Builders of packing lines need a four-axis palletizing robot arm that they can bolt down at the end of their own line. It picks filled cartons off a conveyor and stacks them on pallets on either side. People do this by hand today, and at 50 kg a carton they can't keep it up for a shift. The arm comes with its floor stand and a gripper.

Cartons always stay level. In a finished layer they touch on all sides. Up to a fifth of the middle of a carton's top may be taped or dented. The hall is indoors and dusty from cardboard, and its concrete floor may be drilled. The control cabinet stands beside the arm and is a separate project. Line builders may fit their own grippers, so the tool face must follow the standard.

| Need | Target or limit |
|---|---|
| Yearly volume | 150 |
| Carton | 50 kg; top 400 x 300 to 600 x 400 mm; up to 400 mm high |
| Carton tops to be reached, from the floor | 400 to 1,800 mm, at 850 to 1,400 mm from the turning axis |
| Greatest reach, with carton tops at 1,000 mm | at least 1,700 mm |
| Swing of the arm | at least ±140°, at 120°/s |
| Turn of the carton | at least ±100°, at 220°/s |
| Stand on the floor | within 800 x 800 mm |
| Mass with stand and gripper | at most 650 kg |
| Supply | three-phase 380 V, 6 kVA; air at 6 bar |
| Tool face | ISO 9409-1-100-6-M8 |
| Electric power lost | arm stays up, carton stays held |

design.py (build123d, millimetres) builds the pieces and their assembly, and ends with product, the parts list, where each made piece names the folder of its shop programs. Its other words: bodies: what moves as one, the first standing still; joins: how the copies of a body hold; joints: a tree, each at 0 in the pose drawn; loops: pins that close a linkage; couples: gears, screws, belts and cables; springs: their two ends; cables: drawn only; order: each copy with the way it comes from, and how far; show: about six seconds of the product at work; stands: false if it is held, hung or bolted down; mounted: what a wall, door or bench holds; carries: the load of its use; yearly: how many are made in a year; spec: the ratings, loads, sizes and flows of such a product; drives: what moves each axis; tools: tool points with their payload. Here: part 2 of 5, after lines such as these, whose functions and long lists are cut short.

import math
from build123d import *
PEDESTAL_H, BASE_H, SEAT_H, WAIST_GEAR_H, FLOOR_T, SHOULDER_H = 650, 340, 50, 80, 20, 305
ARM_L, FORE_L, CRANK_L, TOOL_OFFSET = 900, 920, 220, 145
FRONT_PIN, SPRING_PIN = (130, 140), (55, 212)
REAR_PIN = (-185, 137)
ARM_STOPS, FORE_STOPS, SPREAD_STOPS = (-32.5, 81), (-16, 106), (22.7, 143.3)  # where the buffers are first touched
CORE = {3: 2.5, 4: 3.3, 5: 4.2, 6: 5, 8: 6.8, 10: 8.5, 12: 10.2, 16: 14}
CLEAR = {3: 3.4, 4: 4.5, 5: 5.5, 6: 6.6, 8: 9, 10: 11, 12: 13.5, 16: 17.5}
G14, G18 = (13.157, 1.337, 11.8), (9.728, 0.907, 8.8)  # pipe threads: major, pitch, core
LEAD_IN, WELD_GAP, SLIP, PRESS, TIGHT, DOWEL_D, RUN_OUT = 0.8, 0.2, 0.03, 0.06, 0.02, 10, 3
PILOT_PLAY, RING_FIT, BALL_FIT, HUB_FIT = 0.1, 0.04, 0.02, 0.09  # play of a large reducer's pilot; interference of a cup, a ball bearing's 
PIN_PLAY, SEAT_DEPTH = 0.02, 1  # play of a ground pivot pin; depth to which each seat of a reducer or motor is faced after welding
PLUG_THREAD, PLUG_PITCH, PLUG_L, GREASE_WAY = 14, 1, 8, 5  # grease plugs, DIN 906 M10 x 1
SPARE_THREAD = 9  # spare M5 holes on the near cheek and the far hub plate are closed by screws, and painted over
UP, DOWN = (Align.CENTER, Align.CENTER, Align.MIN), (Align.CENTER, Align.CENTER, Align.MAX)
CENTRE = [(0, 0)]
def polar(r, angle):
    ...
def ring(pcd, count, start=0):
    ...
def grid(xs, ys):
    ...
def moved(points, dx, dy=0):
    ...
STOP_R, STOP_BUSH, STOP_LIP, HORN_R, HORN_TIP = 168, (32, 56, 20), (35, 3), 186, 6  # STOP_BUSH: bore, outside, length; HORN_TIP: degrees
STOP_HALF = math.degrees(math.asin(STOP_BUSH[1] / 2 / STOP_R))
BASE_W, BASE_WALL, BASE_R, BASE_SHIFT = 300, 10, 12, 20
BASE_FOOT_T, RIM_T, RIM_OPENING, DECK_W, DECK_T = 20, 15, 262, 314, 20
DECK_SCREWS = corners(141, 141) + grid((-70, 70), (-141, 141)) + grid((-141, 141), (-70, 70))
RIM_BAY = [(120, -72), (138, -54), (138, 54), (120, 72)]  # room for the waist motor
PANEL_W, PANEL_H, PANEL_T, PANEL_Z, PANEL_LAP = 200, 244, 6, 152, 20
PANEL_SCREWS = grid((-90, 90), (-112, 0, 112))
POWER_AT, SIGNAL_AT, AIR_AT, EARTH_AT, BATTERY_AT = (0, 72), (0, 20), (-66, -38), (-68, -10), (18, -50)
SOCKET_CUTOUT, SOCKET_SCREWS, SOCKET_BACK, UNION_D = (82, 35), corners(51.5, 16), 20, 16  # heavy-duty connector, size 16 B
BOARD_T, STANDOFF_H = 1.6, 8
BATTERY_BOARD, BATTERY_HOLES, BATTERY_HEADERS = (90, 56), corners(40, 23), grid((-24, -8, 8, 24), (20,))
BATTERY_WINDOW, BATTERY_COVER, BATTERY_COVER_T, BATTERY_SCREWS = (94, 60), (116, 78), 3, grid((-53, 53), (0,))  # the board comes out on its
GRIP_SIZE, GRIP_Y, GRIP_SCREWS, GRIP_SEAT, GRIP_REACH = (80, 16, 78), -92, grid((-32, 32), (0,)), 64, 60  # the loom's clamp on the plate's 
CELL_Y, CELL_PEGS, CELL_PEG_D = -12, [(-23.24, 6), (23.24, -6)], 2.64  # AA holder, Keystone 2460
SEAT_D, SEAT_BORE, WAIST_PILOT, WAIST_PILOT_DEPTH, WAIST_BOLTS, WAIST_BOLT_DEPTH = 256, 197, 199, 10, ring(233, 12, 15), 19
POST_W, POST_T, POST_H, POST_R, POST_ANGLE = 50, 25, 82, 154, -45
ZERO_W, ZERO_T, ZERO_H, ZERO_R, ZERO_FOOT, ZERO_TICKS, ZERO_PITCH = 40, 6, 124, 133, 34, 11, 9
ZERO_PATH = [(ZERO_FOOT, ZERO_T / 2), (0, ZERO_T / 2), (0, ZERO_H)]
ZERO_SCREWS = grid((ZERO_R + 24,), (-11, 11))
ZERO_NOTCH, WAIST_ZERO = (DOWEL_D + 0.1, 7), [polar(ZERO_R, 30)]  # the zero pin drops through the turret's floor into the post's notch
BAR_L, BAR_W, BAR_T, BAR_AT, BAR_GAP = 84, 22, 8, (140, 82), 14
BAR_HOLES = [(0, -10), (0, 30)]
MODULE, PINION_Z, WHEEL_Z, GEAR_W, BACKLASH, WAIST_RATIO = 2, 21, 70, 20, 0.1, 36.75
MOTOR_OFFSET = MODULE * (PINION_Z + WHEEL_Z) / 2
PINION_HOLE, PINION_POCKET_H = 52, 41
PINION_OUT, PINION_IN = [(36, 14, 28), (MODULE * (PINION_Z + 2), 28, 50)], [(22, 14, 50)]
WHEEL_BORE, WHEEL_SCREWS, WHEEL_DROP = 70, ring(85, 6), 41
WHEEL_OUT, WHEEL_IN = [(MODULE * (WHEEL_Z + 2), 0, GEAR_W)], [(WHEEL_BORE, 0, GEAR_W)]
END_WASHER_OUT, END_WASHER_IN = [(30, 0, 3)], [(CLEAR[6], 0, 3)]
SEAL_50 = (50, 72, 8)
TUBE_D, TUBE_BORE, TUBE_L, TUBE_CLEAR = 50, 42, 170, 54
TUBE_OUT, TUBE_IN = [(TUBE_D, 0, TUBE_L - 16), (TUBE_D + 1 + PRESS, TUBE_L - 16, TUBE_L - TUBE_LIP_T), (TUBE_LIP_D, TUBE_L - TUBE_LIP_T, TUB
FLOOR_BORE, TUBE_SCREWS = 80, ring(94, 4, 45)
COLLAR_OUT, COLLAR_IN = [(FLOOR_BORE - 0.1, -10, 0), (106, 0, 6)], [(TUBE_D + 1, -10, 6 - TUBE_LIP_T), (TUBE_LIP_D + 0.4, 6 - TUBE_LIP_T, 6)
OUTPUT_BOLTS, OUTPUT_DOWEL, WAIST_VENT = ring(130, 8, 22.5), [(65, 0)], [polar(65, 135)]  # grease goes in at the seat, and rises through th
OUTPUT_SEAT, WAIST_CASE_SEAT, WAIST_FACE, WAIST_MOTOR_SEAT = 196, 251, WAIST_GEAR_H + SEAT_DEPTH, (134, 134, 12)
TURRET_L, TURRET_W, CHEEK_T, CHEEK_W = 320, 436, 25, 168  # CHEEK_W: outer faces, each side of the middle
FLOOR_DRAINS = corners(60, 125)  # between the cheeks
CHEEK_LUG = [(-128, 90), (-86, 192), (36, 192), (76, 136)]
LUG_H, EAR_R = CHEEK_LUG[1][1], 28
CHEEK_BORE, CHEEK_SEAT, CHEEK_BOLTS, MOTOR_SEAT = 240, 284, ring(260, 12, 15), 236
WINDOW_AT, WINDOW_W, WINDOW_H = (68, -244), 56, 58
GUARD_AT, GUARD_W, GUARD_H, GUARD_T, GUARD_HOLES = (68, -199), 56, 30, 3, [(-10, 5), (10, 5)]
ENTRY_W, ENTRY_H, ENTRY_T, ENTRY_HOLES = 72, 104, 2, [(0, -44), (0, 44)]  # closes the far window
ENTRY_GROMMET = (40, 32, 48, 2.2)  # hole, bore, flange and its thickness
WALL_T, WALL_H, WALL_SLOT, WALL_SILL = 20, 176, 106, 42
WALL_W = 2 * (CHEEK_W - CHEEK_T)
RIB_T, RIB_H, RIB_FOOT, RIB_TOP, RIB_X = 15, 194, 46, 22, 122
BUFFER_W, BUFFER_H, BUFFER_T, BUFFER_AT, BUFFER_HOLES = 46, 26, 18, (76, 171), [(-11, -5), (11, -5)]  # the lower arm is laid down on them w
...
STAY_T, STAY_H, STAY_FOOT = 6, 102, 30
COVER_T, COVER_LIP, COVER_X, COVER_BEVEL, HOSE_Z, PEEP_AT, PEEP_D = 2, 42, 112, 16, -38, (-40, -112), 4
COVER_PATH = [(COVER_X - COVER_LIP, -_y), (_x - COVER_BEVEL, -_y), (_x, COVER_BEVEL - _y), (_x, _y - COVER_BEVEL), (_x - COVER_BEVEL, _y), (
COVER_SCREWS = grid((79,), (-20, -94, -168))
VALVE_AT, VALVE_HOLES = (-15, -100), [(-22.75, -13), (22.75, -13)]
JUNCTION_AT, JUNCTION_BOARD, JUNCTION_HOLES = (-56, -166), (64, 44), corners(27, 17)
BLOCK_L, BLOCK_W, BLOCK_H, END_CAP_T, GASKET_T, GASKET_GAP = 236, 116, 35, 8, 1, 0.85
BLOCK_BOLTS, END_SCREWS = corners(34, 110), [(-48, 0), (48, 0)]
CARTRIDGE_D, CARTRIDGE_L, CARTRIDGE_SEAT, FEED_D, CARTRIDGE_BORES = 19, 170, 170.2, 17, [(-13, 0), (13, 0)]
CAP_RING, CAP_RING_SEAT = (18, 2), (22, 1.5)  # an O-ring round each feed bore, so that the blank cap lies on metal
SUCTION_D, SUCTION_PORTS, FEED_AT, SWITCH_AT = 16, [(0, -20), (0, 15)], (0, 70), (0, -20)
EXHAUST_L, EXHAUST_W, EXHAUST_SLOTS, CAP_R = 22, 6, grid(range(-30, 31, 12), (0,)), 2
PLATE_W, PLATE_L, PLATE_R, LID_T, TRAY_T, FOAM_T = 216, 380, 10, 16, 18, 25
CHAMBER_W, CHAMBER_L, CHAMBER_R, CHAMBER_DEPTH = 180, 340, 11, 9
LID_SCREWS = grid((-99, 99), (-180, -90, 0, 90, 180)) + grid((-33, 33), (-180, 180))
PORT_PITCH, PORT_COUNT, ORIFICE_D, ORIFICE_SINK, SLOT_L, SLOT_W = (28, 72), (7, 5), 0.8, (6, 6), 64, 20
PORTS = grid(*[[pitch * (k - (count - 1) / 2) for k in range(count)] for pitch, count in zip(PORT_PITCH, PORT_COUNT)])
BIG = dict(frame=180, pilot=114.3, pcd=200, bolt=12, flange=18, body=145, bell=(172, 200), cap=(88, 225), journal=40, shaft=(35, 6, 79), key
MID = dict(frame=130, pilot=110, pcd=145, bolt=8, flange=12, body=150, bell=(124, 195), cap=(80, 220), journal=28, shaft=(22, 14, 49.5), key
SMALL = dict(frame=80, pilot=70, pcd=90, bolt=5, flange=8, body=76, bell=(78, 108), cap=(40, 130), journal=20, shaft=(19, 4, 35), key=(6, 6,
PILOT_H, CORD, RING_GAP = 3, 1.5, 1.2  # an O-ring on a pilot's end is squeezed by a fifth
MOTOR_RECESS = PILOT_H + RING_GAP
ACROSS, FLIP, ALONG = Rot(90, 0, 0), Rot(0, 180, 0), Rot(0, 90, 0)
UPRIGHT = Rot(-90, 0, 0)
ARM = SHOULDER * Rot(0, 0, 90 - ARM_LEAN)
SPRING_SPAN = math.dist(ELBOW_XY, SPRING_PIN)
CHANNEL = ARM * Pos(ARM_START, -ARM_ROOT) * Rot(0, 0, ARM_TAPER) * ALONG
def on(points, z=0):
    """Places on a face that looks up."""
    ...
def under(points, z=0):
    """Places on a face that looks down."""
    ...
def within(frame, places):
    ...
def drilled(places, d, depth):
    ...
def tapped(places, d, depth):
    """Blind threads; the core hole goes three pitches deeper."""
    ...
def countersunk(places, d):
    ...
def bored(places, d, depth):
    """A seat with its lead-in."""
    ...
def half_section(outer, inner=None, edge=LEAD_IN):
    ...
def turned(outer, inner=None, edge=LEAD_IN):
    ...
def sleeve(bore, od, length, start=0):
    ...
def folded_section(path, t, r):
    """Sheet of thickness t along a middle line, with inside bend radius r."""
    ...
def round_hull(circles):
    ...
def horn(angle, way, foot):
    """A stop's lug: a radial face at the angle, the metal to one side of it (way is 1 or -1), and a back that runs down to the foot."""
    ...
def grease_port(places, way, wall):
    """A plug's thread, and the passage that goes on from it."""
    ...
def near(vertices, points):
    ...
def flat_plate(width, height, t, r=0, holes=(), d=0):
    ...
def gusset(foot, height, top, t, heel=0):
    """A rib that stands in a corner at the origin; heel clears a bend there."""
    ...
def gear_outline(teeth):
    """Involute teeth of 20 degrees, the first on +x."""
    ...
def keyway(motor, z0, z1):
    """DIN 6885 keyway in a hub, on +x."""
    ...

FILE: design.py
def make_base_rim():
    with BuildPart() as rim:
        with BuildSketch():
            RectangleRounded(DECK_W, DECK_W, 8)
            RectangleRounded(RIM_OPENING, RIM_OPENING, 10, mode=Mode.SUBTRACT)
            Polygon(*RIM_BAY, align=None, mode=Mode.SUBTRACT)
        extrude(amount=RIM_T)
        drilled(on(DECK_SCREWS, RIM_T), 10, RIM_T)
    return rim.part


WAIST_MOTOR_BOLTS = moved(ring(MID["pcd"], 4, 45), MOTOR_OFFSET)
BAR_SCREWS = moved(BAR_HOLES, *BAR_AT)
WAIST_MOTOR_THREAD, DECK_THREAD, SEAL_DEPTH = 11, 12, SEAL_50[2] + 0.5


def waist_motor_seat():
    with BuildSketch() as seat:
        with Locations((MOTOR_OFFSET, 0)):
            RectangleRounded(*WAIST_MOTOR_SEAT)
    return seat.sketch


def make_deck():
    """The base's top plate, which is also the floor of the waist gear case. Origin on the waist axis."""
    with BuildPart() as deck:
        with BuildSketch():
            with Locations((BASE_SHIFT, 0)):
                RectangleRounded(DECK_W, DECK_W, 8)
        extrude(amount=DECK_T)
        drilled(on(moved(DECK_SCREWS, BASE_SHIFT), DECK_T), CLEAR[10], DECK_T)
        drilled(on(CENTRE, DECK_T), TUBE_CLEAR, DECK_T)
        bored(on(CENTRE, DECK_T), SEAL_50[1], SEAL_DEPTH)
        drilled(under([(MOTOR_OFFSET, 0)]), PINION_HOLE, DECK_T)
        extrude(waist_motor_seat(), amount=SEAT_DEPTH, mode=Mode.SUBTRACT)
        bored(under([(MOTOR_OFFSET, 0)], SEAT_DEPTH), MID["pilot"], MOTOR_RECESS)
        tapped(under(WAIST_MOTOR_BOLTS, SEAT_DEPTH), 8, WAIST_MOTOR_THREAD)
        tapped(on(ZERO_SCREWS, DECK_T), 5, DECK_THREAD)
        tapped(on(BAR_SCREWS, DECK_T), 6, DECK_THREAD)
    return deck.part


SEAT_WALL = (SEAT_D - SEAT_BORE) / 2
SEAT_PLUGS = [Rot(0, 0, angle) * Pos(SEAT_D / 2, 0, 22) * ALONG for angle in (150, 210)]  # to fill and to drain


def make_reducer_seat():
    with BuildPart() as seat:
        add(sleeve(SEAT_BORE, SEAT_D, SEAT_H + SEAT_DEPTH))
        drilled(on(CENTRE, SEAT_H + SEAT_DEPTH), WAIST_CASE_SEAT, SEAT_DEPTH)
        bored(on(CENTRE, SEAT_H), WAIST_PILOT, WAIST_PILOT_DEPTH)
        tapped(on(WAIST_BOLTS, SEAT_H), 10, WAIST_BOLT_DEPTH)
        drilled(under([(MOTOR_OFFSET, 0)]), PINION_HOLE, PINION_POCKET_H)
        drilled(SEAT_PLUGS, 10 - PLUG_PITCH, SEAT_WALL + 2)
        drilled(SEAT_PLUGS, 10, PLUG_THREAD)
    return seat.part


def make_stop_post():
    return flat_plate(POST_T, POST_W, POST_H)


ZERO_TICK_HEIGHTS = [ZERO_H - 8 - ZERO_PITCH * k for k in range(ZERO_TICKS)]
ZERO_TICK = (0.4, 0.3, ZERO_W - 4)  # width, depth, length


def make_zero_post():
    with BuildPart() as post:
        extrude(folded_section(ZERO_PATH, ZERO_T, ZERO_T), amount=ZERO_W / 2, both=True)
        drilled([Pos(x - ZERO_R, ZERO_T, y) * UPRIGHT for x, y in ZERO_SCREWS], CLEAR[5], ZERO_T)
        with Locations(*[(ZERO_T / 2, y) for y in ZERO_TICK_HEIGHTS]):
            Box(2 * ZERO_TICK[1], ZERO_TICK[0], ZERO_TICK[2], mode=Mode.SUBTRACT)
        with Locations((0, ZERO_H)):
            Box(ZERO_T, 2 * ZERO_NOTCH[1], ZERO_NOTCH[0], mode=Mode.SUBTRACT)
    return post.part


def make_clamp_bar():
    return flat_plate(BAR_W, BAR_L, BAR_T, 3, BAR_HOLES, CLEAR[6])


SOCKET_TAPS = moved(SOCKET_SCREWS, *POWER_AT) + moved(SOCKET_SCREWS, *SIGNAL_AT)
PANEL_TAPS = {4: SOCKET_TAPS + moved(BATTERY_SCREWS, *BATTERY_AT), 5: moved(GRIP_SCREWS, 0, GRIP_Y), 6: [EARTH_AT]}


def make_connector_plate():
    with BuildPart() as plate:
        add(flat_plate(PANEL_W, PANEL_H, PANEL_T, 6, PANEL_SCREWS, CLEAR[6]))
        with BuildSketch():
            with Locations(POWER_AT, SIGNAL_AT):
                RectangleRounded(*SOCKET_CUTOUT, 2)
            with Locations(AIR_AT):
                Circle(UNION_D / 2 + 0.25)
            with Locations(BATTERY_AT):
                RectangleRounded(*BATTERY_WINDOW, 3)
        extrude(amount=PANEL_T, mode=Mode.SUBTRACT)
        for size, points in PANEL_TAPS.items():
            drilled(on(points, PANEL_T), size, PANEL_T)
    return plate.part


def make_battery_cover():
    with BuildPart() as cover:
        add(flat_plate(*BATTERY_COVER, BATTERY_COVER_T, 5, BATTERY_SCREWS, CLEAR[4]))
        drilled(on(BATTERY_HOLES, BATTERY_COVER_T), 3, BATTERY_COVER_T)
    return cover.part


def make_battery_board():
    with BuildPart() as board:
        add(flat_plate(*BATTERY_BOARD, BOARD_T, 2, BATTERY_HOLES, 3.2))
        drilled(on(moved(CELL_PEGS, 0, CELL_Y), BOARD_T), CELL_PEG_D, BOARD_T)
    return board.part


def make_pinion():
    with BuildPart() as pinion:
        revolve(half_section(PINION_OUT, PINION_IN, 0.5), Axis.Z)
        with BuildSketch(Plane.XY.offset(PINION_OUT[1][1])):
            Circle(PINION_OUT[1][0])
            add(gear_outline(PINION_Z), mode=Mode.SUBTRACT)
        extrude(amount=GEAR_W + 2, mode=Mode.SUBTRACT)
        keyway(MID, *PINION_IN[0][1:])
    return pinion.part


def make_waist_wheel():
    with BuildPart() as wheel:
        revolve(half_section(WHEEL_OUT, WHEEL_IN), Axis.Z)
        with BuildSketch():
            Circle(WHEEL_OUT[0][0])
            add(gear_outline(WHEEL_Z), mode=Mode.SUBTRACT)
        extrude(amount=GEAR_W, mode=Mode.SUBTRACT)
        drilled(on(WHEEL_SCREWS, GEAR_W), CLEAR[6], GEAR_W)
    return wheel.part


def make_end_washer():
    return turned(END_WASHER_OUT, END_WASHER_IN, 0.4)


def make_cable_tube():
    return turned(TUBE_OUT, TUBE_IN, 1.2)


def make_tube_collar():
    with BuildPart() as collar:
        revolve(half_section(COLLAR_OUT, COLLAR_IN), Axis.Z)
        drilled(on(TUBE_SCREWS, COLLAR_OUT[1][2]), CLEAR[5], COLLAR_OUT[1][2])
    return collar.part


# ================================================================ turret
def make_turret_floor():
    with BuildPart() as floor:
        add(flat_plate(TURRET_L, TURRET_W, FLOOR_T, 4, OUTPUT_BOLTS, CLEAR[12]))
        drilled(under(CENTRE), OUTPUT_SEAT, SEAT_DEPTH)
        bored(under(CENTRE, SEAT_DEPTH), FLOOR_BORE, FLOOR_T)
        drilled(under(OUTPUT_DOWEL), DOWEL_D + 0.1, FLOOR_T)
        drilled(under(WAIST_ZERO), DOWEL_D, FLOOR_T)
        drilled(under(FLOOR_DRAINS), CLEAR[12], FLOOR_T)
        grease_port(on(WAIST_VENT, FLOOR_T), 10 - PLUG_PITCH, FLOOR_T)
        drilled(under(TUBE_SCREWS), 5, FLOOR_T)
    return floor.part


ANCHOR_SCREW_W = CHEEK_W - CHEEK_T / 2
LUG_SCREWS, LUG_THREAD = [SPRING_PIN[0] + x for x in ANCHOR_SCREWS], 18
SHOULDER_MOTOR_BOLTS, SHOULDER_MOTOR_THREAD = ring(BIG["pcd"], 4, 45), 26
GUARD_SCREWS, ENTRY_SCREWS, ZERO_HOLE = moved(GUARD_HOLES, *GUARD_AT), moved(ENTRY_HOLES, *WINDOW_AT), [polar(ZERO_HOLE_R, ZERO_HOLE_ANGLE)]
ARM_ZERO_HOLE = [polar(ARM_ZERO_R, 90 + ARM_ZERO_ANGLE)]


def cheek_outline(ear):
    with BuildSketch() as outline:
        Circle(TURRET_L / 2)
        Rectangle(TURRET_L, SHOULDER_H, align=(Align.CENTER, Align.MAX))
        Polygon(*CHEEK_LUG[::-1], align=None)
        if ear:  # carries the levelling rod and the lower arm's stop
            add(round_hull([(*REAR_PIN, EAR_R), (*ARM_POST, 36), (-90, 50, 70)]))
        with Locations(WINDOW_AT):
            RectangleRounded(WINDOW_W, WINDOW_H, 13, mode=Mode.SUBTRACT)
    return outline.sketch


def lug_places(xs):
    return [Pos(x, LUG_H, CHEEK_T / 2) * UPRIGHT for x in xs]


CHEEK_SPARES = [place * Pos(TURRET_L / 2, 0, CHEEK_T / 2) * ALONG for place in (Rot(0, 0, 9), Pos(0, -25))]


def make_near_cheek():
    """Origin on the shoulder axis, on the inner face."""
    with BuildPart() as cheek:
        extrude(cheek_outline(ear=False), amount=CHEEK_T)
        drilled(on(CENTRE, CHEEK_T), CHEEK_SEAT, SEAT_DEPTH)
        bored(on(CENTRE, CHEEK_T - SEAT_DEPTH), CHEEK_BORE, CHEEK_T)
        drilled(on(CHEEK_BOLTS, CHEEK_T), 12, CHEEK_T)
        drilled(on(GUARD_SCREWS, CHEEK_T), 6, CHEEK_T)
        drilled(on(ZERO_HOLE, CHEEK_T), DOWEL_D, CHEEK_T)
        tapped(lug_places(LUG_SCREWS + [ZERO_PIN_X]), 8, LUG_THREAD)
        tapped(CHEEK_SPARES, 5, SPARE_THREAD)
    return cheek.part


def make_far_cheek():
    """Origin on the shoulder axis, on the outer face."""
    with BuildPart() as cheek:
        extrude(cheek_outline(ear=True), amount=CHEEK_T)
        drilled(under(CENTRE), SHAFT_CLEAR, CHEEK_T)
        drilled(under(CENTRE), MOTOR_SEAT, SEAT_DEPTH)
        drilled(on(CENTRE, CHEEK_T), OUTPUT_SEAT, SEAT_DEPTH)
        bored(under(CENTRE, SEAT_DEPTH), BIG["pilot"], MOTOR_RECESS)
        bored(on(CENTRE, CHEEK_T - SEAT_DEPTH), *ARM_SPIGOT)
        bored(on(CENTRE, CHEEK_T - SEAT_DEPTH - ARM_SPIGOT[1]), SEAL_50[1], SEAL_DEPTH)
        drilled(under(ARM_ZERO_HOLE), DOWEL_D, CHEEK_T)
        drilled(under(ARM_BOLTS), CLEAR[12], CHEEK_T)
        drilled(under(ARM_BOLTS), *ARM_SINK)
        bored(on(ARM_DOWEL, CHEEK_T - SEAT_DEPTH), DOWEL_D, ARM_DOWEL_DEPTH)
        drilled(under(ARM_DOWEL), DOWEL_VENT, CHEEK_T)
        drilled(under(SHOULDER_MOTOR_BOLTS), 12, CHEEK_T)
        drilled(under(ENTRY_SCREWS), 6, CHEEK_T)
        tapped(lug_places(LUG_SCREWS), 8, LUG_THREAD)
    return cheek.part


BUFFER_PLACES = [(side * BUFFER_AT[0], BUFFER_AT[1]) for side in (-1, 1)]
BUFFER_SCREWS = [point for place in BUFFER_PLACES for point in moved(BUFFER_HOLES, *place)]


def make_rear_wall():
    with BuildPart() as wall:
        with BuildSketch():
            Rectangle(WALL_W, WALL_H, align=(Align.CENTER, Align.MIN))
            with Locations((0, WALL_SILL)):
                RectangleRounded(WALL_SLOT, WALL_H, 10, align=(Align.CENTER, Align.MIN), mode=Mode.SUBTRACT)
        extrude(amount=WALL_T)
    return wall.part


def make_front_wall():
    with BuildPart() as wall:
        add(make_rear_wall())
        drilled(on(BUFFER_SCREWS, WALL_T), 6, WALL_T)
    return wall.part


def make_turret_rib():
    return gusset(RIB_FOOT, RIB_H, RIB_TOP, RIB_T)


def make_link_boss():
    return turned(LINK_BOSS_OUT, LINK_BOSS_IN, 0.5)


def make_stop_dog():
    return turned(DOG_OUT)


def make_arm_stop_post():
    return turned(ARM_POST_OUT)


def make_crank_stop_post():
    return turned(CRANK_POST_OUT)


def make_cable_guard():
    return flat_plate(GUARD_W, GUARD_H, GUARD_T, 5, GUARD_HOLES, CLEAR[6])


def make_entry_plate():
    with BuildPart() as plate:
        add(flat_plate(ENTRY_W, ENTRY_H, ENTRY_T, 6, ENTRY_HOLES, CLEAR[6]))
        drilled(on(CENTRE, ENTRY_T), ENTRY_GROMMET[0], ENTRY_T)
    return plate.part


ANCHOR_SCREW_Z = ANCHOR_SCREW_W - SPRING_IN_W
ANCHOR_SLOPE = 0.9  # of the block's nose, which lets the rod end swing
ANCHOR_HOLES = [Pos(x, ANCHOR_H / 2, ANCHOR_SCREW_Z) * UPRIGHT for x in ANCHOR_SCREWS]
ANCHOR_BACK_HOLES = [Pos(x, -ANCHOR_H / 2, ANCHOR_SCREW_Z) * ACROSS for x in ANCHOR_SCREWS]


def anchor_front(beyond=0, tool=0):
    """The block's nose, drawn on beyond its sides, or the middle of a cutter that follows it."""
    x, y = ANCHOR_NOSE + tool / 2 * math.hypot(1, ANCHOR_SLOPE), ANCHOR_H / 2 + beyond
    return [(x - ANCHOR_SLOPE * y, -y), (x, 0), (x - ANCHOR_SLOPE * y, y)]


def anchor_outline():
    half = [(0, ANCHOR_EYE_R), (ANCHOR_NECK[0], ANCHOR_EYE_R), (ANCHOR_NECK[1], ANCHOR_H / 2), (ANCHOR_BACK, ANCHOR_H / 2)]
    with BuildSketch() as outline:
        Polygon(*half, *[(x, -y) for x, y in half[::-1]], align=None)
        fillet(near(outline.vertices(), grid(ANCHOR_NECK[:1], (-ANCHOR_EYE_R, ANCHOR_EYE_R))), 10)
        Circle(ANCHOR_EYE_R)
    return outline.sketch


def make_spring_anchor():
    """Origin on the spring pin, on the face that the rod end lies against. Turned over, it serves the far side."""
    with BuildPart() as anchor:
        extrude(anchor_outline(), amount=-ANCHOR_EAR_T)
        with BuildSketch():
            Polygon((ANCHOR_BACK, -ANCHOR_H / 2), *anchor_front(), (ANCHOR_BACK, ANCHOR_H / 2), align=None)
        extrude(amount=ANCHOR_T - ANCHOR_EAR_T)
        drilled(on(CENTRE), 16, STUD_SEAT)
        drilled(on(CENTRE), 12, ANCHOR_EAR_T)
        drilled(ANCHOR_HOLES, CLEAR[8], ANCHOR_H)
        drilled(ANCHOR_HOLES + ANCHOR_BACK_HOLES, *ANCHOR_SINK)
    return anchor.part


def make_zero_pin():
    """Parked on the near cheek. Pushed through a cheek into the boss on the crank or the lower arm, or through the turret's floor into the post, it gives that axis's zero."""
    return turned(ZERO_PIN_OUT, edge=0.6)


ADAPTER_PLUGS = [Rot(0, 0, angle) * Pos(ADAPTER_OUT[0][0] / 2, 0, PLUG_W) * ALONG for angle in (90, 270)]
ADAPTER_WALL = (ADAPTER_OUT[0][0] - ADAPTER_IN[1][0]) / 2


def make_motor_adapter():
    with BuildPart() as adapter:
        revolve(half_section(ADAPTER_OUT, ADAPTER_IN, 1), Axis.Z)
        drilled(on(CHEEK_BOLTS, ADAPTER_FACE), CLEAR[12], ADAPTER_FACE - ADAPTER_IN[1][1])
        tapped(on(JACK_HOLES, ADAPTER_FACE), 8, JACK_THREAD)  # for lifting eyes
        tapped(on(SHOULDER_MOTOR_BOLTS, MOTOR_W), 12, SHOULDER_MOTOR_THREAD)
        drilled(ADAPTER_PLUGS, 10 - PLUG_PITCH, ADAPTER_WALL + 2)
        drilled(ADAPTER_PLUGS, 10, PLUG_THREAD)
    return adapter.part


# ================================================================ lower arm
def make_arm_channel():
    """Front and sides of the tapered box, folded from one plate. z runs along the web."""
    drum = (CHANNEL.inverse() * ARM).position
    depth = 2 * ARM_ROOT * math.cos(math.radians(ARM_TAPER))
    taper = math.tan(math.radians(2 * ARM_TAPER))
    with BuildPart() as channel:
        extrude(folded_section(CHANNEL_PATH, ARM_T, ARM_BEND), amount=CHANNEL_L, dir=(0, 0, 1))
        with BuildSketch(Plane.YZ):
            Polygon((depth, 0), (2 * depth, 0), (2 * depth, CHANNEL_L), (depth - taper * CHANNEL_L, CHANNEL_L), align=None)
            with Locations((drum.Y, drum.Z)):
                Circle(DRUM_D / 2 + WELD_GAP)
        extrude(amount=ARM_W, both=True, mode=Mode.SUBTRACT)
        Box(TOE_W, ARM_T, TOE, align=(Align.CENTER, Align.MIN, Align.MAX))
    return channel.part


def make_arm_back():
    with BuildPart() as back:
        with BuildSketch():
            Rectangle(2 * (ARM_W - ARM_T), BACK_L)
            with Locations((0, RECESS_AT)):
                RectangleRounded(*RECESS, 10, mode=Mode.SUBTRACT)
        extrude(amount=ARM_T)
    return back.part


def make_back_doubler():
    return flat_plate(*DOUBLER, ARM_T, 20)


def make_arm_cap():
    return flat_plate(2 * ARM_W, 2 * ARM_TIP, ARM_T, ARM_BEND, [(0, 18)], VENT_D)


def make_arm_drum():
    return sleeve(DRUM_D - 2 * DRUM_WALL, DRUM_D, 2 * ARM_W, -ARM_W)

def hub_outline():
    root = math.sqrt(HUB_R**2 - ARM_ROOT**2)
    with BuildSketch() as outline:
        Circle(HUB_R)
        Rectangle(TONGUE_L, 2 * ARM_ROOT, align=(Align.MIN, Align.CENTER))
        fillet(near(outline.vertices(), grid((root,), (-ARM_ROOT, ARM_ROOT))), HUB_BLEND)
        fillet(near(outline.vertices(), grid((TONGUE_L,), (-ARM_ROOT, ARM_ROOT))), 3)
    return outline.sketch


PAD_FACE = Pos(TONGUE_L - PAD_L / 2, ARM_ROOT - PAD_SINK, HUB_T - PAD_W / 2) * UPRIGHT
FLAG_SCREWS, HUB_SPARES = moved(FLAG_HOLES, FLAG_X), on([polar(125, angle) for angle in (-99, -111)], HUB_T)
OPENING_HORN = SPREAD_STOPS[1] + CRANK_PEG_ANGLE + STOP_HALF
REAR_HORN, FRONT_HORN = ARM_POST_ANGLE - STOP_HALF - (90 - ARM_STOPS[0]), ARM_POST_ANGLE + STOP_HALF - (90 - ARM_STOPS[1])
CRANK_HORN = CRANK_POST_ANGLE + STOP_HALF - (180 - FORE_STOPS[1])


def make_near_hub_plate():
    with BuildPart() as plate:
        with BuildSketch():
            add(hub_outline())
            horn(OPENING_HORN, 1, polar(HUB_R - 5, OPENING_HORN + 28))
            with Locations((TONGUE_L - PAD_L - 2, ARM_ROOT - PAD_SINK)):
                Rectangle(TONGUE_L, ARM_ROOT, align=(Align.MIN, Align.MIN), mode=Mode.SUBTRACT)
        extrude(amount=HUB_T)
        drilled(on(CENTRE, HUB_T), HUB_OPENING, HUB_T)
        bored(on(CENTRE, HUB_T), *CRANK_SEAT)
        tapped(on(CRANK_KEEPERS, HUB_T), 5, KEEPER_THREAD)
        tapped(on(FLAG_SCREWS, HUB_T), 4, FLAG_THREAD)
        tapped(within(PAD_FACE, on(PAD_HOLES)), 4, PAD_THREAD)
    return plate.part


def make_far_hub_plate():
    with BuildPart() as plate:
        with BuildSketch():
            add(hub_outline())
            horn(FRONT_HORN, 1, polar(HUB_R - 5, FRONT_HORN + 28))
            horn(REAR_HORN, -1, (HORN_R + 10, ARM_ROOT - 5))
        extrude(amount=HUB_T)
        drilled(under(CENTRE), ARM_CASE_SEAT, SEAT_DEPTH)
        bored(under(CENTRE, SEAT_DEPTH), ARM_PILOT, HUB_T)
        tapped(under(ARM_CASE_BOLTS, SEAT_DEPTH), 10, ARM_CASE_THREAD)
        tapped(HUB_SPARES, 5, SPARE_THREAD)
    return plate.part


def slotted_boss(steps):
    """The zero pin's slot runs along x, which points away from the shoulder axis."""
    with BuildPart() as boss:
        revolve(half_section(steps), Axis.Z)
        with Locations((0, 0, steps[0][2])):
            Box(ZERO_BOSS_D + 2, DOWEL_D, ZERO_SLOT_DEPTH, align=DOWN, mode=Mode.SUBTRACT)
    return boss.part


def make_arm_zero_boss():
    return slotted_boss(ARM_ZERO_OUT)


def make_zero_flag():
    with BuildPart() as flag:
        with BuildSketch() as outline:
            RegularPolygon(FLAG_R, 3, rotation=180)
            fillet(outline.vertices(), 5)
        extrude(amount=FLAG_T)
        drilled(on(FLAG_HOLES, FLAG_T), CLEAR[4], FLAG_T)
    return flag.part


def fork_outline():
    """Origin on the elbow axis."""
    with BuildSketch() as outline:
        Circle(FORK_R)
        Rectangle(ARM_L - FORK_START, 2 * FORK_R, align=(Align.MAX, Align.CENTER))
        chamfer(outline.vertices().group_by(Axis.X)[0], FORK_CORNER)
    return outline.sketch


def make_fork_plate():
    with BuildPart() as plate:
        extrude(fork_outline(), amount=FORK_T)
        with BuildSketch():
            Circle(FORK_RELIEF[0] / 2)
            Circle(FORK_PAD / 2, mode=Mode.SUBTRACT)
        extrude(amount=FORK_RELIEF[1], mode=Mode.SUBTRACT)
        drilled(under(CENTRE), FORK_PAD + 1, SEAT_DEPTH)
        drilled(under(CENTRE), ELBOW_PIN_D, FORK_T)
    return plate.part


def make_far_fork_plate():
    with BuildPart() as plate:
        extrude(fork_outline(), amount=FORK_T)
        bored(under(CENTRE), ELBOW_SEAL[0], FORK_T)
    return plate.part


def make_fork_gusset():
    return gusset(GUSSET_FOOT, GUSSET_H, 4, GUSSET_T)


def make_elbow_boss():
    with BuildPart() as boss:
        revolve(half_section(BOSS_OUT, [(ELBOW_PIN_D - 1, 0, BOSS_T)]), Axis.Z)
        bored(on(CENTRE, BOSS_T), ELBOW_PIN_D, BOSS_T)
    return boss.part


# ================================================================ crank and rods
DRIVE_FACE, PIN_FACING = OUTPUT_W - CRANK_W, PIN_FLANGE[0] + 2


def make_crank():
    with BuildPart() as crank:
        with BuildSketch():
            add(round_hull([(0, 0, CRANK_R), (CRANK_L, 0, CRANK_END_R)]))
            horn(CRANK_HORN, 1, polar(CRANK_R - 5, CRANK_HORN + 40))
        extrude(amount=CRANK_T)
        drilled(on(CENTRE, CRANK_T), CRANK_FACING, CRANK_T - DRIVE_FACE)
        bored(under(CENTRE), DRIVE_PILOT, CRANK_T)
        drilled(under([(CRANK_L, 0)]), PIN_FACING, SEAT_DEPTH)
        bored(under([(CRANK_L, 0)], SEAT_DEPTH), CRANK_PIN_SEAT, CRANK_T)
        drilled(on(DRIVE_BOLTS, DRIVE_FACE), 16, DRIVE_FACE)
        drilled(on(DRIVE_DOWEL, DRIVE_FACE), DOWEL_D, DRIVE_FACE)
        drilled(on(PIN_SCREWS, CRANK_T), CLEAR[12], CRANK_T)
        drilled(on(PIN_SCREWS, CRANK_T), *PIN_SINK)
    return crank.part


def make_crank_peg():
    return turned(CRANK_PEG_OUT)


def make_crank_hub():
    return turned(CRANK_HUB_OUT, CRANK_HUB_IN)


def make_crank_pin():
    """The flat of its flange lies on +x."""
    with BuildPart() as pin:
        revolve(half_section(CRANK_PIN_OUT), Axis.Z)
        for (d, _, z), r in PIN_BLENDS:
            fillet(min(pin.edges().filter_by(GeomType.CIRCLE), key=lambda edge: math.dist((edge.radius, edge.arc_center.Z), (d / 2, z))), r)
        with Locations((PIN_FLAT, 0)):
            Box(PIN_FLANGE[0], PIN_FLANGE[0], PIN_FLANGE[2], align=(Align.MIN, Align.CENTER, Align.MIN), mode=Mode.SUBTRACT)
        tapped(on(PIN_TAPS, PIN_FLANGE[2]), 12, PIN_THREAD)
    return pin.part


def make_zero_boss():
    return slotted_boss(ZERO_BOSS_OUT)


def make_drive_tube():
    return sleeve(ROD_D - 2 * ROD_WALL, ROD_D, ARM_L - 2 * ROD_START)


def make_drive_insert():
    return turned(ROD_INSERT_OUT, ROD_INSERT_IN, 0.5)


def make_lh_drive_insert():
    return turned(LH_ROD_INSERT_OUT, ROD_INSERT_IN, 0.5)


def make_lower_link_tube():
    return sleeve(LINK_D - 2 * LINK_WALL, LINK_D, ARM_L - 2 * LINK_START)


def make_upper_link_tube():
    return sleeve(LINK_D - 2 * LINK_WALL, LINK_D, FORE_L - 2 * LINK_START)


def make_link_insert():
    return turned(LINK_INSERT_OUT, LINK_INSERT_IN, 0.5)


def make_lh_link_insert():
    return turned(LH_LINK_INSERT_OUT, LINK_INSERT_IN, 0.5)


def make_link_washer():
    return turned(LINK_WASHER_OUT, LINK_WASHER_IN, 0.3)


PEG_OUT = [(PEG_D, 0, PEG_L)]
PEG_HOLE, PEG_THREAD = Pos(PEG_D / 2, 0, PEG_HOLE_Z) * ALONG, PEG_HOLE_Z - LINK_D / 2


def make_loom_peg():
    with BuildPart() as peg:
        revolve(half_section(PEG_OUT, edge=2), Axis.Z)
        drilled([PEG_HOLE], PEG_BORE, PEG_D)
        drilled(under(CENTRE), 6, PEG_HOLE_Z)
    return peg.part


# ================================================================ forearm
def make_forearm_side():
    """Origin on the elbow axis."""
    with BuildPart() as side:
        with BuildSketch() as outline:
            Polygon(TAIL_HEEL, (FORE_L, -FORE_END_R), *FORE_TOP[::-1], TAIL_END, align=None)
            fillet(near(outline.vertices(), [FORE_TOP[0], TAIL_END]), TAIL_R)
            fillet(near(outline.vertices(), FORE_TOP[1:3]), FORE_BEND + FORE_STRIP_T)
            with Locations((FORE_L, 0)):
                Circle(FORE_END_R)
        extrude(amount=FORE_T)
        for x, d in ((-CRANK_L, TAIL_BOSS_D), (0, ELBOW_HUB_D), (FORE_L, WRIST_HUB_D)):
            drilled(on([(x, 0)], FORE_T), d, FORE_T)
    return side.part


def make_forearm_top():
    with BuildPart() as strip:
        extrude(folded_section(FORE_TOP_PATH, FORE_STRIP_T, FORE_BEND), amount=STRIP_W / 2, both=True)
    return strip.part


def make_forearm_belly():
    return flat_plate(BELLY_END - BELLY_START, STRIP_W, FORE_STRIP_T)


def make_elbow_hub():
    return turned(ELBOW_HUB_OUT, ELBOW_HUB_IN)


def make_wrist_hub():
    return turned(WRIST_HUB_OUT, WRIST_HUB_IN)


def make_tail_boss():
    return turned(TAIL_BOSS_OUT, TAIL_BOSS_IN, 0.5)


def make_tapped_tail_boss():
    return turned(TAPPED_BOSS_OUT, TAPPED_BOSS_IN, 0.5)


def make_tail_pin():
    return turned(TAIL_PIN_OUT)


def make_tail_washer():
    return turned(TAIL_WASHER_OUT, TAIL_WASHER_IN)


def make_elbow_pin():
    return turned(ELBOW_PIN_OUT)


def make_elbow_sleeve():
    return turned(ELBOW_SLEEVE_OUT, ELBOW_SLEEVE_IN)


def distance_tube(outer, inner):
    """Drawn as it is ground for bearings of the nominal width."""
    with BuildPart() as tube:
        revolve(half_section(outer, inner, MATCHING_EDGE), Axis.Z)
        drilled(under(CENTRE, inner[0][1]) + on(CENTRE, inner[0][2]), outer[1][0], MATCHING_STOCK)
    return tube.part


def make_elbow_distance_tube():
    return distance_tube(ELBOW_TUBE_OUT, ELBOW_TUBE_IN)


def make_elbow_spacer():
    return turned(ELBOW_SPACER_OUT, ELBOW_SPACER_IN)


REAR_STRUT, FRONT_STRUT = [Rot(0, 0, math.degrees(math.atan2(y, x))) for x, y in (REAR_PIN, FRONT_PIN)]
# Each clip's screw, with x along the loom and y toward it.
CLIP_SEATS = [Pos((strut * Pos(distance, side * STRUT_MIDDLE)).position) * Rot(0, 0, angle) * Rot(180, 0, 0) for strut, side, (distance, angle) in ((REAR_STRUT, 1, REAR_CLIP), (FRONT_STRUT, -1, FRONT_CLIP))]


def make_triangle():
    with BuildPart() as triangle:
        with BuildSketch():
            add(round_hull([(0, 0, TRIANGLE_EYE_R), (*FRONT_PIN, TRIANGLE_EYE_R), (*REAR_PIN, TRIANGLE_EYE_R)]))
            with BuildSketch(mode=Mode.SUBTRACT) as window:
                Polygon((0, 0), FRONT_PIN, REAR_PIN, align=None)
                offset(amount=TRIANGLE_EYE_R - STRUT_W, kind=Kind.INTERSECTION)
                fillet(window.vertices(), 16)
            Circle(TRIANGLE_HUB_R)
        extrude(amount=TRIANGLE_T)
        drilled(on(CENTRE, TRIANGLE_T), TRIANGLE_OPENING, TRIANGLE_T)
        bored(on(CENTRE, TRIANGLE_T), *TRIANGLE_SEAT)
        bored(on([FRONT_PIN, REAR_PIN], TRIANGLE_T), 16, TRIANGLE_T)
        tapped(on(TRIANGLE_KEEPERS, TRIANGLE_T), 5, KEEPER_THREAD)
        tapped(CLIP_SEATS, 5, CLIP_THREAD)
    return triangle.part


# ================================================================ balancers
def make_foot_plug():
    return turned(FOOT_PLUG_OUT, FOOT_PLUG_IN)


def make_head_plug():
    return turned(HEAD_PLUG_OUT, HEAD_PLUG_IN)


def make_guide_tube():
    with BuildPart() as tube:
        add(sleeve(GUIDE_BORE, GUIDE_D, GUIDE_L))
        drilled(on(CENTRE, GUIDE_L), *BUSH[1:])
    return tube.part


def make_plunger():
    return turned(PLUNGER_OUT)


SPRING_L = SPRING_SPAN - SPRING_START - SPRING_END


def make_spring():
    """The coils are drawn as their envelope"""
    return turned([(SPRING_OD, 0, SPRING_L)], [(COIL_THREAD, 0, COIL_GRIP), (SPRING_ID, COIL_GRIP, SPRING_L - COIL_GRIP), (COIL_THREAD, SPRING_L - COIL_GRIP, SPRING_L)], edge=0)


def make_bellows():
    """z = 0 where the folds begin."""
    root, pitch = CUFF_D / 2, SPRING_L / BELLOWS_FOLDS
    folds = [(root + (BELLOWS_D / 2 - BELLOWS_T - root) * (k % 2), pitch * k / 2) for k in range(2 * BELLOWS_FOLDS + 1)]
    inside = [(root, -CUFF_L), *folds, (root, SPRING_L + CUFF_L)]
    with BuildPart() as bellows:
        with BuildSketch(Plane.XZ):
            Polygon(*moved(inside, BELLOWS_T), *inside[::-1], align=None)
        revolve(axis=Axis.Z)
    return bellows.part


def make_band(d, width, t):
    """An ear clamp or a cable tie round a diameter, with its ear or head on +y."""
    with BuildPart() as band:
        with BuildSketch():
            Circle(d / 2 + t)
            with Locations((0, d / 2)):
                RectangleRounded(9, 5, 1, align=(Align.CENTER, Align.MIN))
            Circle(d / 2, mode=Mode.SUBTRACT)
        extrude(amount=width / 2, both=True)
    return band.part


# ================================================================ wrist
def wrist_outline():
    """Origin on the wrist pivot."""
    with BuildSketch() as outline:
        add(round_hull([(0, 0, WRIST_R), (WRIST_FRONT - 8, WRIST_KNEE, 8), (*FRONT_PIN, WRIST_EYE_R)]))
        Polygon((0, -WRIST_R), (WRIST_FLOOR_START, -WRIST_DROP), (WRIST_FLOOR_START, WRIST_DECK), (WRIST_FRONT, WRIST_DECK), (WRIST_FRONT, WRIST_KNEE), (0, 0), align=None)
    return outline.sketch


def make_wrist_side():
    with BuildPart() as side:
        extrude(wrist_outline(), amount=WRIST_T)
        drilled(under(CENTRE), WRIST_SEAT_D, SEAT_DEPTH)
        bored(on(CENTRE, WRIST_T), WRIST_PIN_D, WRIST_T)
        bored(on([FRONT_PIN], WRIST_T), 16, WRIST_T)
    return side.part


def make_far_wrist_side():
    with BuildPart() as side:
        extrude(wrist_outline(), amount=WRIST_T)
        bored(under(CENTRE), WRIST_SEAL[0], WRIST_T)
        drilled(under([LOOM_ENTRY]), LOOM_GLAND["thread"] + 0.5, WRIST_T)
        bored(on([FRONT_PIN], WRIST_T), 16, WRIST_T)
    return side.part


TOOL_MOTOR_BOLTS, TOOL_OPENING, TOOL_SPIGOT_H, TOOL_THREAD, TOOL_MOTOR_THREAD = ring(SMALL["pcd"], 4, 45), 56, 5, 14, 9.5
TOOL_RECESS, TOOL_MOTOR_FACE = TOOL_SPIGOT_H + RING_GAP, WRIST_FLOOR_T - SEAT_DEPTH
FLOOR_PLUG, FLOOR_PLUG_WALL = Pos(WRIST_FLOOR_START - TOOL_OFFSET, 0, WRIST_FLOOR_T / 2) * ALONG * FLIP, TOOL_OFFSET - WRIST_FLOOR_START - TOOL_OPENING / 2  # grease comes out here


def make_wrist_floor():
    """Origin on the tool axis."""
    with BuildPart() as floor:
        with BuildSketch():
            Circle(NOSE_R)
            Rectangle(2 * NOSE_R, 2 * WRIST_W, mode=Mode.INTERSECT)
            with Locations((WRIST_FRONT - TOOL_OFFSET, 0)):
                Rectangle(WRIST_FRONT - WRIST_FLOOR_START, 2 * WRIST_W, align=(Align.MAX, Align.CENTER))
        extrude(amount=WRIST_FLOOR_T)
        drilled(on(CENTRE, WRIST_FLOOR_T), TOOL_OPENING, WRIST_FLOOR_T)
        with BuildSketch(Plane.XY.offset(WRIST_FLOOR_T)):
            RectangleRounded(*TOOL_MOTOR_SEAT)
        extrude(amount=-SEAT_DEPTH, mode=Mode.SUBTRACT)
        bored(on(CENTRE, TOOL_MOTOR_FACE), SMALL["pilot"], MOTOR_RECESS)
        bored(under(CENTRE), TOOL_PILOT, TOOL_RECESS)
        tapped(under(TOOL_BOLTS), 5, TOOL_THREAD)
        tapped(on(TOOL_MOTOR_BOLTS, TOOL_MOTOR_FACE), 5, TOOL_MOTOR_THREAD)
        grease_port([FLOOR_PLUG], GREASE_WAY, FLOOR_PLUG_WALL + 1)
    return floor.part


NOSE_SWEEP = 2 * math.degrees(math.acos((WRIST_FRONT - TOOL_OFFSET) / (NOSE_R - NOSE_T)))


def make_wrist_nose():
    with BuildPart() as nose:
        with BuildSketch(Plane.XZ.rotated((0, 0, -NOSE_SWEEP / 2))):
            with Locations((NOSE_R, 0)):
                Rectangle(NOSE_T, NOSE_H, align=(Align.MAX, Align.MIN))
        revolve(axis=Axis.Z, revolution_arc=NOSE_SWEEP)
    return nose.part


def make_hose_lug():
    with BuildPart() as lug:
        with BuildSketch() as outline:
            Rectangle(LUG_REACH, LUG_W, align=(Align.MIN, Align.CENTER))
            fillet(outline.vertices().group_by(Axis.X)[-1], 5)
            Circle(NOSE_R + 0.1, mode=Mode.SUBTRACT)
        extrude(amount=LUG_T)
        drilled(on([(LUG_HOLE_R, 0)], LUG_T), DOWEL_D, LUG_T)
    return lug.part


def make_gland_tab():
    """Origin on the tool axis. It is welded on the nose's rim."""
    with BuildPart() as tab:
        with BuildSketch():
            Rectangle(TAB_REACH, TAB_W, align=(Align.MIN, Align.CENTER))
            with Locations((TAB_REACH, 0)):
                Circle(TAB_W / 2)
            Circle(NOSE_R - NOSE_T, mode=Mode.SUBTRACT)
        extrude(amount=TAB_T)
        drilled(on([(TAB_REACH, 0)], TAB_T), GLAND["thread"] + 0.5, TAB_T)
    return tab.part


WRIST_PIN_THREAD = 20


def make_wrist_pin():
    with BuildPart() as pin:
        revolve(half_section(WRIST_PIN_OUT), Axis.Z)
        tapped(on(CENTRE, WRIST_PIN_OUT[0][2]) + under(CENTRE, WRIST_PIN_OUT[0][1]), 10, WRIST_PIN_THREAD)
    return pin.part


def make_wrist_sleeve():
    return turned(WRIST_SLEEVE_OUT, WRIST_SLEEVE_IN)


def make_wrist_spacer():
    return turned(WRIST_SPACER_OUT, WRIST_SPACER_IN)


def make_wrist_distance_tube():
    return distance_tube(WRIST_TUBE_OUT, WRIST_TUBE_IN)


def make_pin_cap():
    return turned(CAP_OUT, CAP_IN, 1.2)


def make_wrist_tie():
    return turned(TIE_OUT, TIE_IN, 0.5)


def make_tool_flange():
    with BuildPart() as flange:
        revolve(half_section(FLANGE_OUT, FLANGE_IN), Axis.Z)
        drilled(under(FLANGE_BOLTS), CLEAR[8], FLANGE_T)
        drilled(under(FLANGE_BOLTS), *FLANGE_SINK)
        drilled(under(FLANGE_HOLES), 8, FLANGE_T)
        drilled(under(FLANGE_DOWEL), DOWEL_SLIDE, FLANGE_T)
    return flange.part


def make_pilot_ring():
    return turned(PILOT_OUT, PILOT_IN)


# ================================================================ gripper
def make_housing_roof():
    with BuildPart() as roof:
        with BuildSketch() as outline:
            with Locations((-HOUSING_L / 2, 0)):
                Rectangle(HOUSING_L / 2 + COVER_X - COVER_T - 1, HOUSING_W - 2 * HOUSING_T, align=(Align.MIN, Align.CENTER))
            chamfer(outline.vertices().group_by(Axis.X)[-1], COVER_BEVEL - HOUSING_T)
        extrude(amount=ROOF_T)
        drilled(on(FLANGE_HOLES, ROOF_T), CLEAR[8], ROOF_T)
        drilled(on(CENTRE, ROOF_T), PILOT_BORE, ROOF_T)
        bored(on(CENTRE, ROOF_T), FLANGE_PILOT, PILOT_SEAT)
        drilled(on(TOOL_ZERO, ROOF_T), DOWEL_D, ROOF_T)
        drilled(on(FLANGE_DOWEL, ROOF_T), DOWEL_PRESS, ROOF_T)
    return roof.part


SIDE_FACE = Plane((HOUSING_W / 2, 0, 0), (0, 0, -1), (1, 0, 0)).location
FOOT_HOLES = [Pos(y, HOUSING_T - HOUSING_H, x) * UPRIGHT for x, y in BLOCK_BOLTS if y > 0]


def cover_threads(hand):
    return within(SIDE_FACE, on([(-hand * x, z) for x, z in COVER_SCREWS]))


def housing_side(hand):
    """A side with its foot. z runs forward on the far side (hand = 1) and backward on the near one (hand = -1)."""
    with BuildPart() as side:
        extrude(folded_section(SIDE_PATH, HOUSING_T, HOUSING_BEND), amount=HOUSING_L / 2, both=True)
        with BuildSketch(Plane.ZY):
            for way in (1, -1):
                Polygon(*[(way * z, y) for z, y in ((HOUSING_L / 2, -SKIRT_H), (NECK_L / 2, -NECK_H), (NECK_L / 2, -HOUSING_H), (HOUSING_L / 2, -HOUSING_H))][::way], align=None)
        extrude(amount=FOOT_W, both=True, mode=Mode.SUBTRACT)
        drilled(FOOT_HOLES, CLEAR[8], HOUSING_T)
        drilled(cover_threads(hand), 4, HOUSING_T)
        if hand < 0:
            drilled(within(SIDE_FACE, on([PORT_AT])), PORT_D, HOUSING_T)
    return side.part


def make_near_housing_side():
    return housing_side(-1)


def make_far_housing_side():
    return housing_side(1)


BACK_TAPS = {4: moved(VALVE_HOLES, *VALVE_AT), 3: moved(JUNCTION_HOLES, *JUNCTION_AT)}


def make_housing_back():
    """Origin level with the tool flange's face, in the middle of the width."""
    with BuildPart() as back:
        with BuildSketch():
            with Locations((0, -ROOF_T)):
                Rectangle(HOUSING_W - 2 * HOUSING_T, SKIRT_H - ROOF_T, align=(Align.CENTER, Align.MAX))
        extrude(amount=BACK_T)
        for size, points in BACK_TAPS.items():
            drilled(on(points, BACK_T), size, BACK_T)
    return back.part


def make_housing_stay():
    return gusset(STAY_FOOT, STAY_H, 4, STAY_T, heel=HOUSING_BEND + 1)


COVER_PLACES = [Pos(x, side * (HOUSING_W / 2 + COVER_T), z) * Rot(-90 * side, 0, 0) for side in (-1, 1) for x, z in COVER_SCREWS]

def make_housing_cover():
    with BuildPart() as cover:
        extrude(folded_section(COVER_PATH, COVER_T, COVER_T), amount=SKIRT_H, dir=(0, 0, -1))
        drilled(COVER_PLACES, CLEAR[4], COVER_T)
        drilled([Pos(COVER_X, 0, HOSE_Z) * ALONG], GLAND["thread"] + 0.5, COVER_T)
        drilled([Pos(COVER_X, *PEEP_AT) * ALONG], PEEP_D, COVER_T)
    return cover.part


def make_junction_board():
    return flat_plate(*JUNCTION_BOARD, BOARD_T, 2, JUNCTION_HOLES, 3.2)


BLOCK_ENDS = [Pos(0, -BLOCK_L / 2, BLOCK_H / 2) * ACROSS, Pos(0, BLOCK_L / 2, BLOCK_H / 2) * UPRIGHT]  # near, far
PIPE_THREAD, END_THREAD = 9, 14


def make_ejector_block():
    with BuildPart() as block:
        add(flat_plate(BLOCK_W, BLOCK_L, BLOCK_H, 0, BLOCK_BOLTS, CLEAR[8]))
        drilled(within(BLOCK_ENDS[0], on(CARTRIDGE_BORES)), CARTRIDGE_D, CARTRIDGE_SEAT)
        drilled(within(BLOCK_ENDS[1], on(CARTRIDGE_BORES)), FEED_D, BLOCK_L - CARTRIDGE_SEAT)
        drilled(within(BLOCK_ENDS[1], on(CARTRIDGE_BORES)), *CAP_RING_SEAT)
        drilled(under(SUCTION_PORTS), SUCTION_D, BLOCK_H / 2)
        for point, (major, _, core) in ((FEED_AT, G14), (SWITCH_AT, G18)):
            drilled(on([point], BLOCK_H), core, BLOCK_H / 2)
            drilled(on([point], BLOCK_H), major, PIPE_THREAD)
        for end in BLOCK_ENDS:
            tapped(within(end, on(END_SCREWS)), 5, END_THREAD)
    return block.part


def make_blank_cap():
    return flat_plate(BLOCK_W, BLOCK_H, END_CAP_T, CAP_R, END_SCREWS, CLEAR[5])


def make_exhaust_cap():
    with BuildPart() as cap:
        add(make_blank_cap())
        with BuildSketch():
            with Locations(*EXHAUST_SLOTS):
                SlotOverall(EXHAUST_L, EXHAUST_W, rotation=90)
        extrude(amount=END_CAP_T, mode=Mode.SUBTRACT)
    return cap.part


def make_block_gasket():
    with BuildPart() as gasket:
        add(flat_plate(BLOCK_W, BLOCK_L, GASKET_T, 2, BLOCK_BOLTS, CLEAR[8]))
        drilled(on(SUCTION_PORTS, GASKET_T), SUCTION_D, GASKET_T)
    return gasket.part


LID_SINK = 11.2  # ISO 10642 M5
LID_THREAD, LID_CORE = 11.1, 14.3  # blind, so that no air gets into the chamber along the bolts


def make_chamber_lid():
    with BuildPart() as lid:
        add(flat_plate(PLATE_W, PLATE_L, LID_T, PLATE_R, LID_SCREWS, CLEAR[5]))
        countersunk(on(LID_SCREWS, LID_T), LID_SINK)
        drilled(on(BLOCK_BOLTS, LID_T), 8, LID_THREAD)
        drilled(on(BLOCK_BOLTS, LID_T), CORE[8], LID_CORE)
        drilled(on(SUCTION_PORTS, LID_T), SUCTION_D, LID_T)
    return lid.part


def make_chamber_gasket():
    with BuildPart() as gasket:
        add(flat_plate(PLATE_W, PLATE_L, GASKET_T, PLATE_R, LID_SCREWS, CLEAR[5]))
        with BuildSketch():
            RectangleRounded(CHAMBER_W, CHAMBER_L, CHAMBER_R)
        extrude(amount=GASKET_T, mode=Mode.SUBTRACT)
    return gasket.part


TRAY_THREAD = 11


def make_port_tray():
    """Each port is a fixed orifice, so that the ejectors hold 60% vacuum with a fifth of the ports left open."""
    with BuildPart() as tray:
        add(flat_plate(PLATE_W, PLATE_L, TRAY_T, PLATE_R))
        with BuildSketch(Plane.XY.offset(TRAY_T)):
            RectangleRounded(CHAMBER_W, CHAMBER_L, CHAMBER_R)
        extrude(amount=-CHAMBER_DEPTH, mode=Mode.SUBTRACT)
        drilled(under(PORTS), *ORIFICE_SINK)
        drilled(under(PORTS), ORIFICE_D, TRAY_T - CHAMBER_DEPTH)
        tapped(on(LID_SCREWS, TRAY_T), 5, TRAY_THREAD)
    return tray.part


def make_foam_pad():
    """The slots hold 2540 N, and 2030 with a fifth of them open. At a friction of 0.5, with all axes moving, the controller's ramps let the payload ask 1310 N in work and 1500 in a safety stop."""
    with BuildPart() as foam:
        with BuildSketch():
            RectangleRounded(PLATE_W, PLATE_L, PLATE_R)
            with Locations(*PORTS):
                SlotOverall(SLOT_L, SLOT_W, rotation=90, mode=Mode.SUBTRACT)
        extrude(amount=FOAM_T)
    return foam.part


# ================================================================ bought: reducers
# Their teeth, discs and own lip seals are not drawn, and each main bearing is one ring
def make_waist_reducer_case():
    with BuildPart() as case:
        revolve(half_section([(WAIST_PILOT - PILOT_PLAY, -8, -6), (195, -6, -2.6), (WAIST_PILOT - PILOT_PLAY, -2.6, 0), (250, 0, 64)], [(186, -8, 14), (176, 14, 42), (186, 42, 64)], 0.4), Axis.Z)
        drilled(on(WAIST_BOLTS, 64), CLEAR[10], 64)
        drilled(on(ring(258, len(WAIST_BOLTS)), 64), 14, 64)  # flutes
    return case.part


def make_waist_reducer_output():
    outer = [(166, -8, -4.1), (149.9, -4.1, 16), (174, 16, 40), (149.9, 40, 60.1), (185, 60.1, 64.5), (190, 64.5, WAIST_FACE), (FLOOR_BORE - SLIP, WAIST_FACE, WAIST_GEAR_H + 6)]
    with BuildPart() as output:
        revolve(half_section(outer, [(WHEEL_BORE + 0.1, -8, 39.9), (78.1, 39.9, 50), (TUBE_D + 2, 50, WAIST_GEAR_H + 6)], 0.4), Axis.Z)
        drilled(on(OUTPUT_BOLTS, WAIST_FACE), 12, 24)
        drilled(on(OUTPUT_DOWEL, WAIST_FACE), DOWEL_D, 15)
        drilled(on(WAIST_VENT, WAIST_FACE), 8, WAIST_FACE + 8)
    return output.part


def make_waist_reducer_input():
    face = GEAR_W - WHEEL_DROP
    with BuildPart() as shaft:
        revolve(half_section([(WHEEL_BORE - SLIP, -WHEEL_DROP, face), (100, face, face + 12), (WHEEL_BORE, face + 12, 40), (78, 40, 49.9)], [(56, -WHEEL_DROP, 49.9)], 0.4), Axis.Z)
        drilled(under(WHEEL_SCREWS, face), 6, 12)
    return shaft.part


def make_crank_reducer_case():
    outer = [(CHEEK_BORE - PILOT_PLAY, -39, 0), (280, 0, 25), (212 - SLIP, 25, 29), (207.2, 29, 33), (212 - SLIP, 33, 38)]
    with BuildPart() as case:
        revolve(half_section(outer, [(206, -39, -33), (198, -33, -15), (190, -15, 14), (198, 14, 38)], 0.4), Axis.Z)
        drilled(on(CHEEK_BOLTS, 25), CLEAR[12], 25)
    return case.part


def make_crank_reducer_output():
    face = OUTPUT_W - GEAR_SEAT_W
    outer = [(204, face, -33.1), (163.9, -33.1, -13), (188, -13, 12), (163.9, 12, 32.1), (184, 32.1, 38)]
    with BuildPart() as output:
        revolve(half_section(outer, [(DRIVE_PILOT, face, face + 6), (0, face + 6, -20), (30.1, -20, 28.9), (52, 28.9, 38)], 0.4), Axis.Z)
        drilled(on(DRIVE_BOLTS, 38), CLEAR[16], 38 - face)
        drilled(under(DRIVE_DOWEL, face), DOWEL_D + 0.1, 14)
    return output.part


ARM_PLUGS = [Rot(0, 0, angle) * Pos(ARM_FLANGE[0] / 2, 0, ARM_PLUG_Z) * ALONG for angle in (0, 180)]  # grease in and out
TOOL_PLUG_AT = Pos(-64, 0, -26) * ALONG * FLIP  # grease goes in here


def make_arm_reducer_case():
    """z is measured from the middle of the arm, as if the hub plate were not faced."""
    flange, t = ARM_FLANGE
    outer = [(150, 35, 45), (198, 45, 70), (ARM_PILOT - PILOT_PLAY, 70, FORK_W), (flange, FORK_W, FORK_W + t), (ARM_PILOT, FORK_W + t, 130)]
    with BuildPart() as case:
        revolve(half_section(outer, [(0, 35, 38), (16, 38, 47), (140, 47, 56), (182, 56, 72), (174, 72, 98), (182, 98, 130)], 0.4), Axis.Z)
        drilled(on(ARM_CASE_BOLTS, FORK_W + t), CLEAR[10], t)
        grease_port(ARM_PLUGS, GREASE_WAY, 33)
    return case.part


def make_arm_reducer_output():
    spigot = ARM_SPIGOT[0] - SLIP
    outer = [(145.9, 57, 74), (172, 74, 96), (145.9, 96, 114.1), (181, 114.1, 130.5), (190, 130.5, ARM_FACE), (spigot, ARM_FACE, ARM_FACE + 1.5), (96, ARM_FACE + 1.5, ARM_FACE + 4.3), (spigot, ARM_FACE + 4.3, ARM_FACE + 6)]
    with BuildPart() as output:
        revolve(half_section(outer, [(30.1, 57, 82), (52, 82, ARM_FACE + 6)], 0.4), Axis.Z)
        drilled(on(ARM_BOLTS, ARM_FACE), 12, 26)
        drilled(on(ARM_DOWEL, ARM_FACE), DOWEL_D + 0.1, 18)
    return output.part


def input_gear(motor, socket, start, gear, length):
    """A reducer's input gear, in the motor's coordinates: a keyed socket, and the toothed end drawn plain."""
    d, _, end = motor["shaft"]
    with BuildPart() as shaft:
        revolve(half_section([(socket, start, end + 5), (gear, end + 5, end + length)], [(d + 0.02, start, end), (CLEAR[motor["end"]], end, end + length)], 0.4), Axis.Z)
        keyway(motor, start, end)
    return shaft.part


SHOULDER_INPUT_L, TOOL_INPUT_L, BONDED_SEAL = 41, 18, (8.7, 14, 1)


def make_shoulder_input():
    return input_gear(BIG, SEAL_50[0], 7, 30, SHOULDER_INPUT_L)
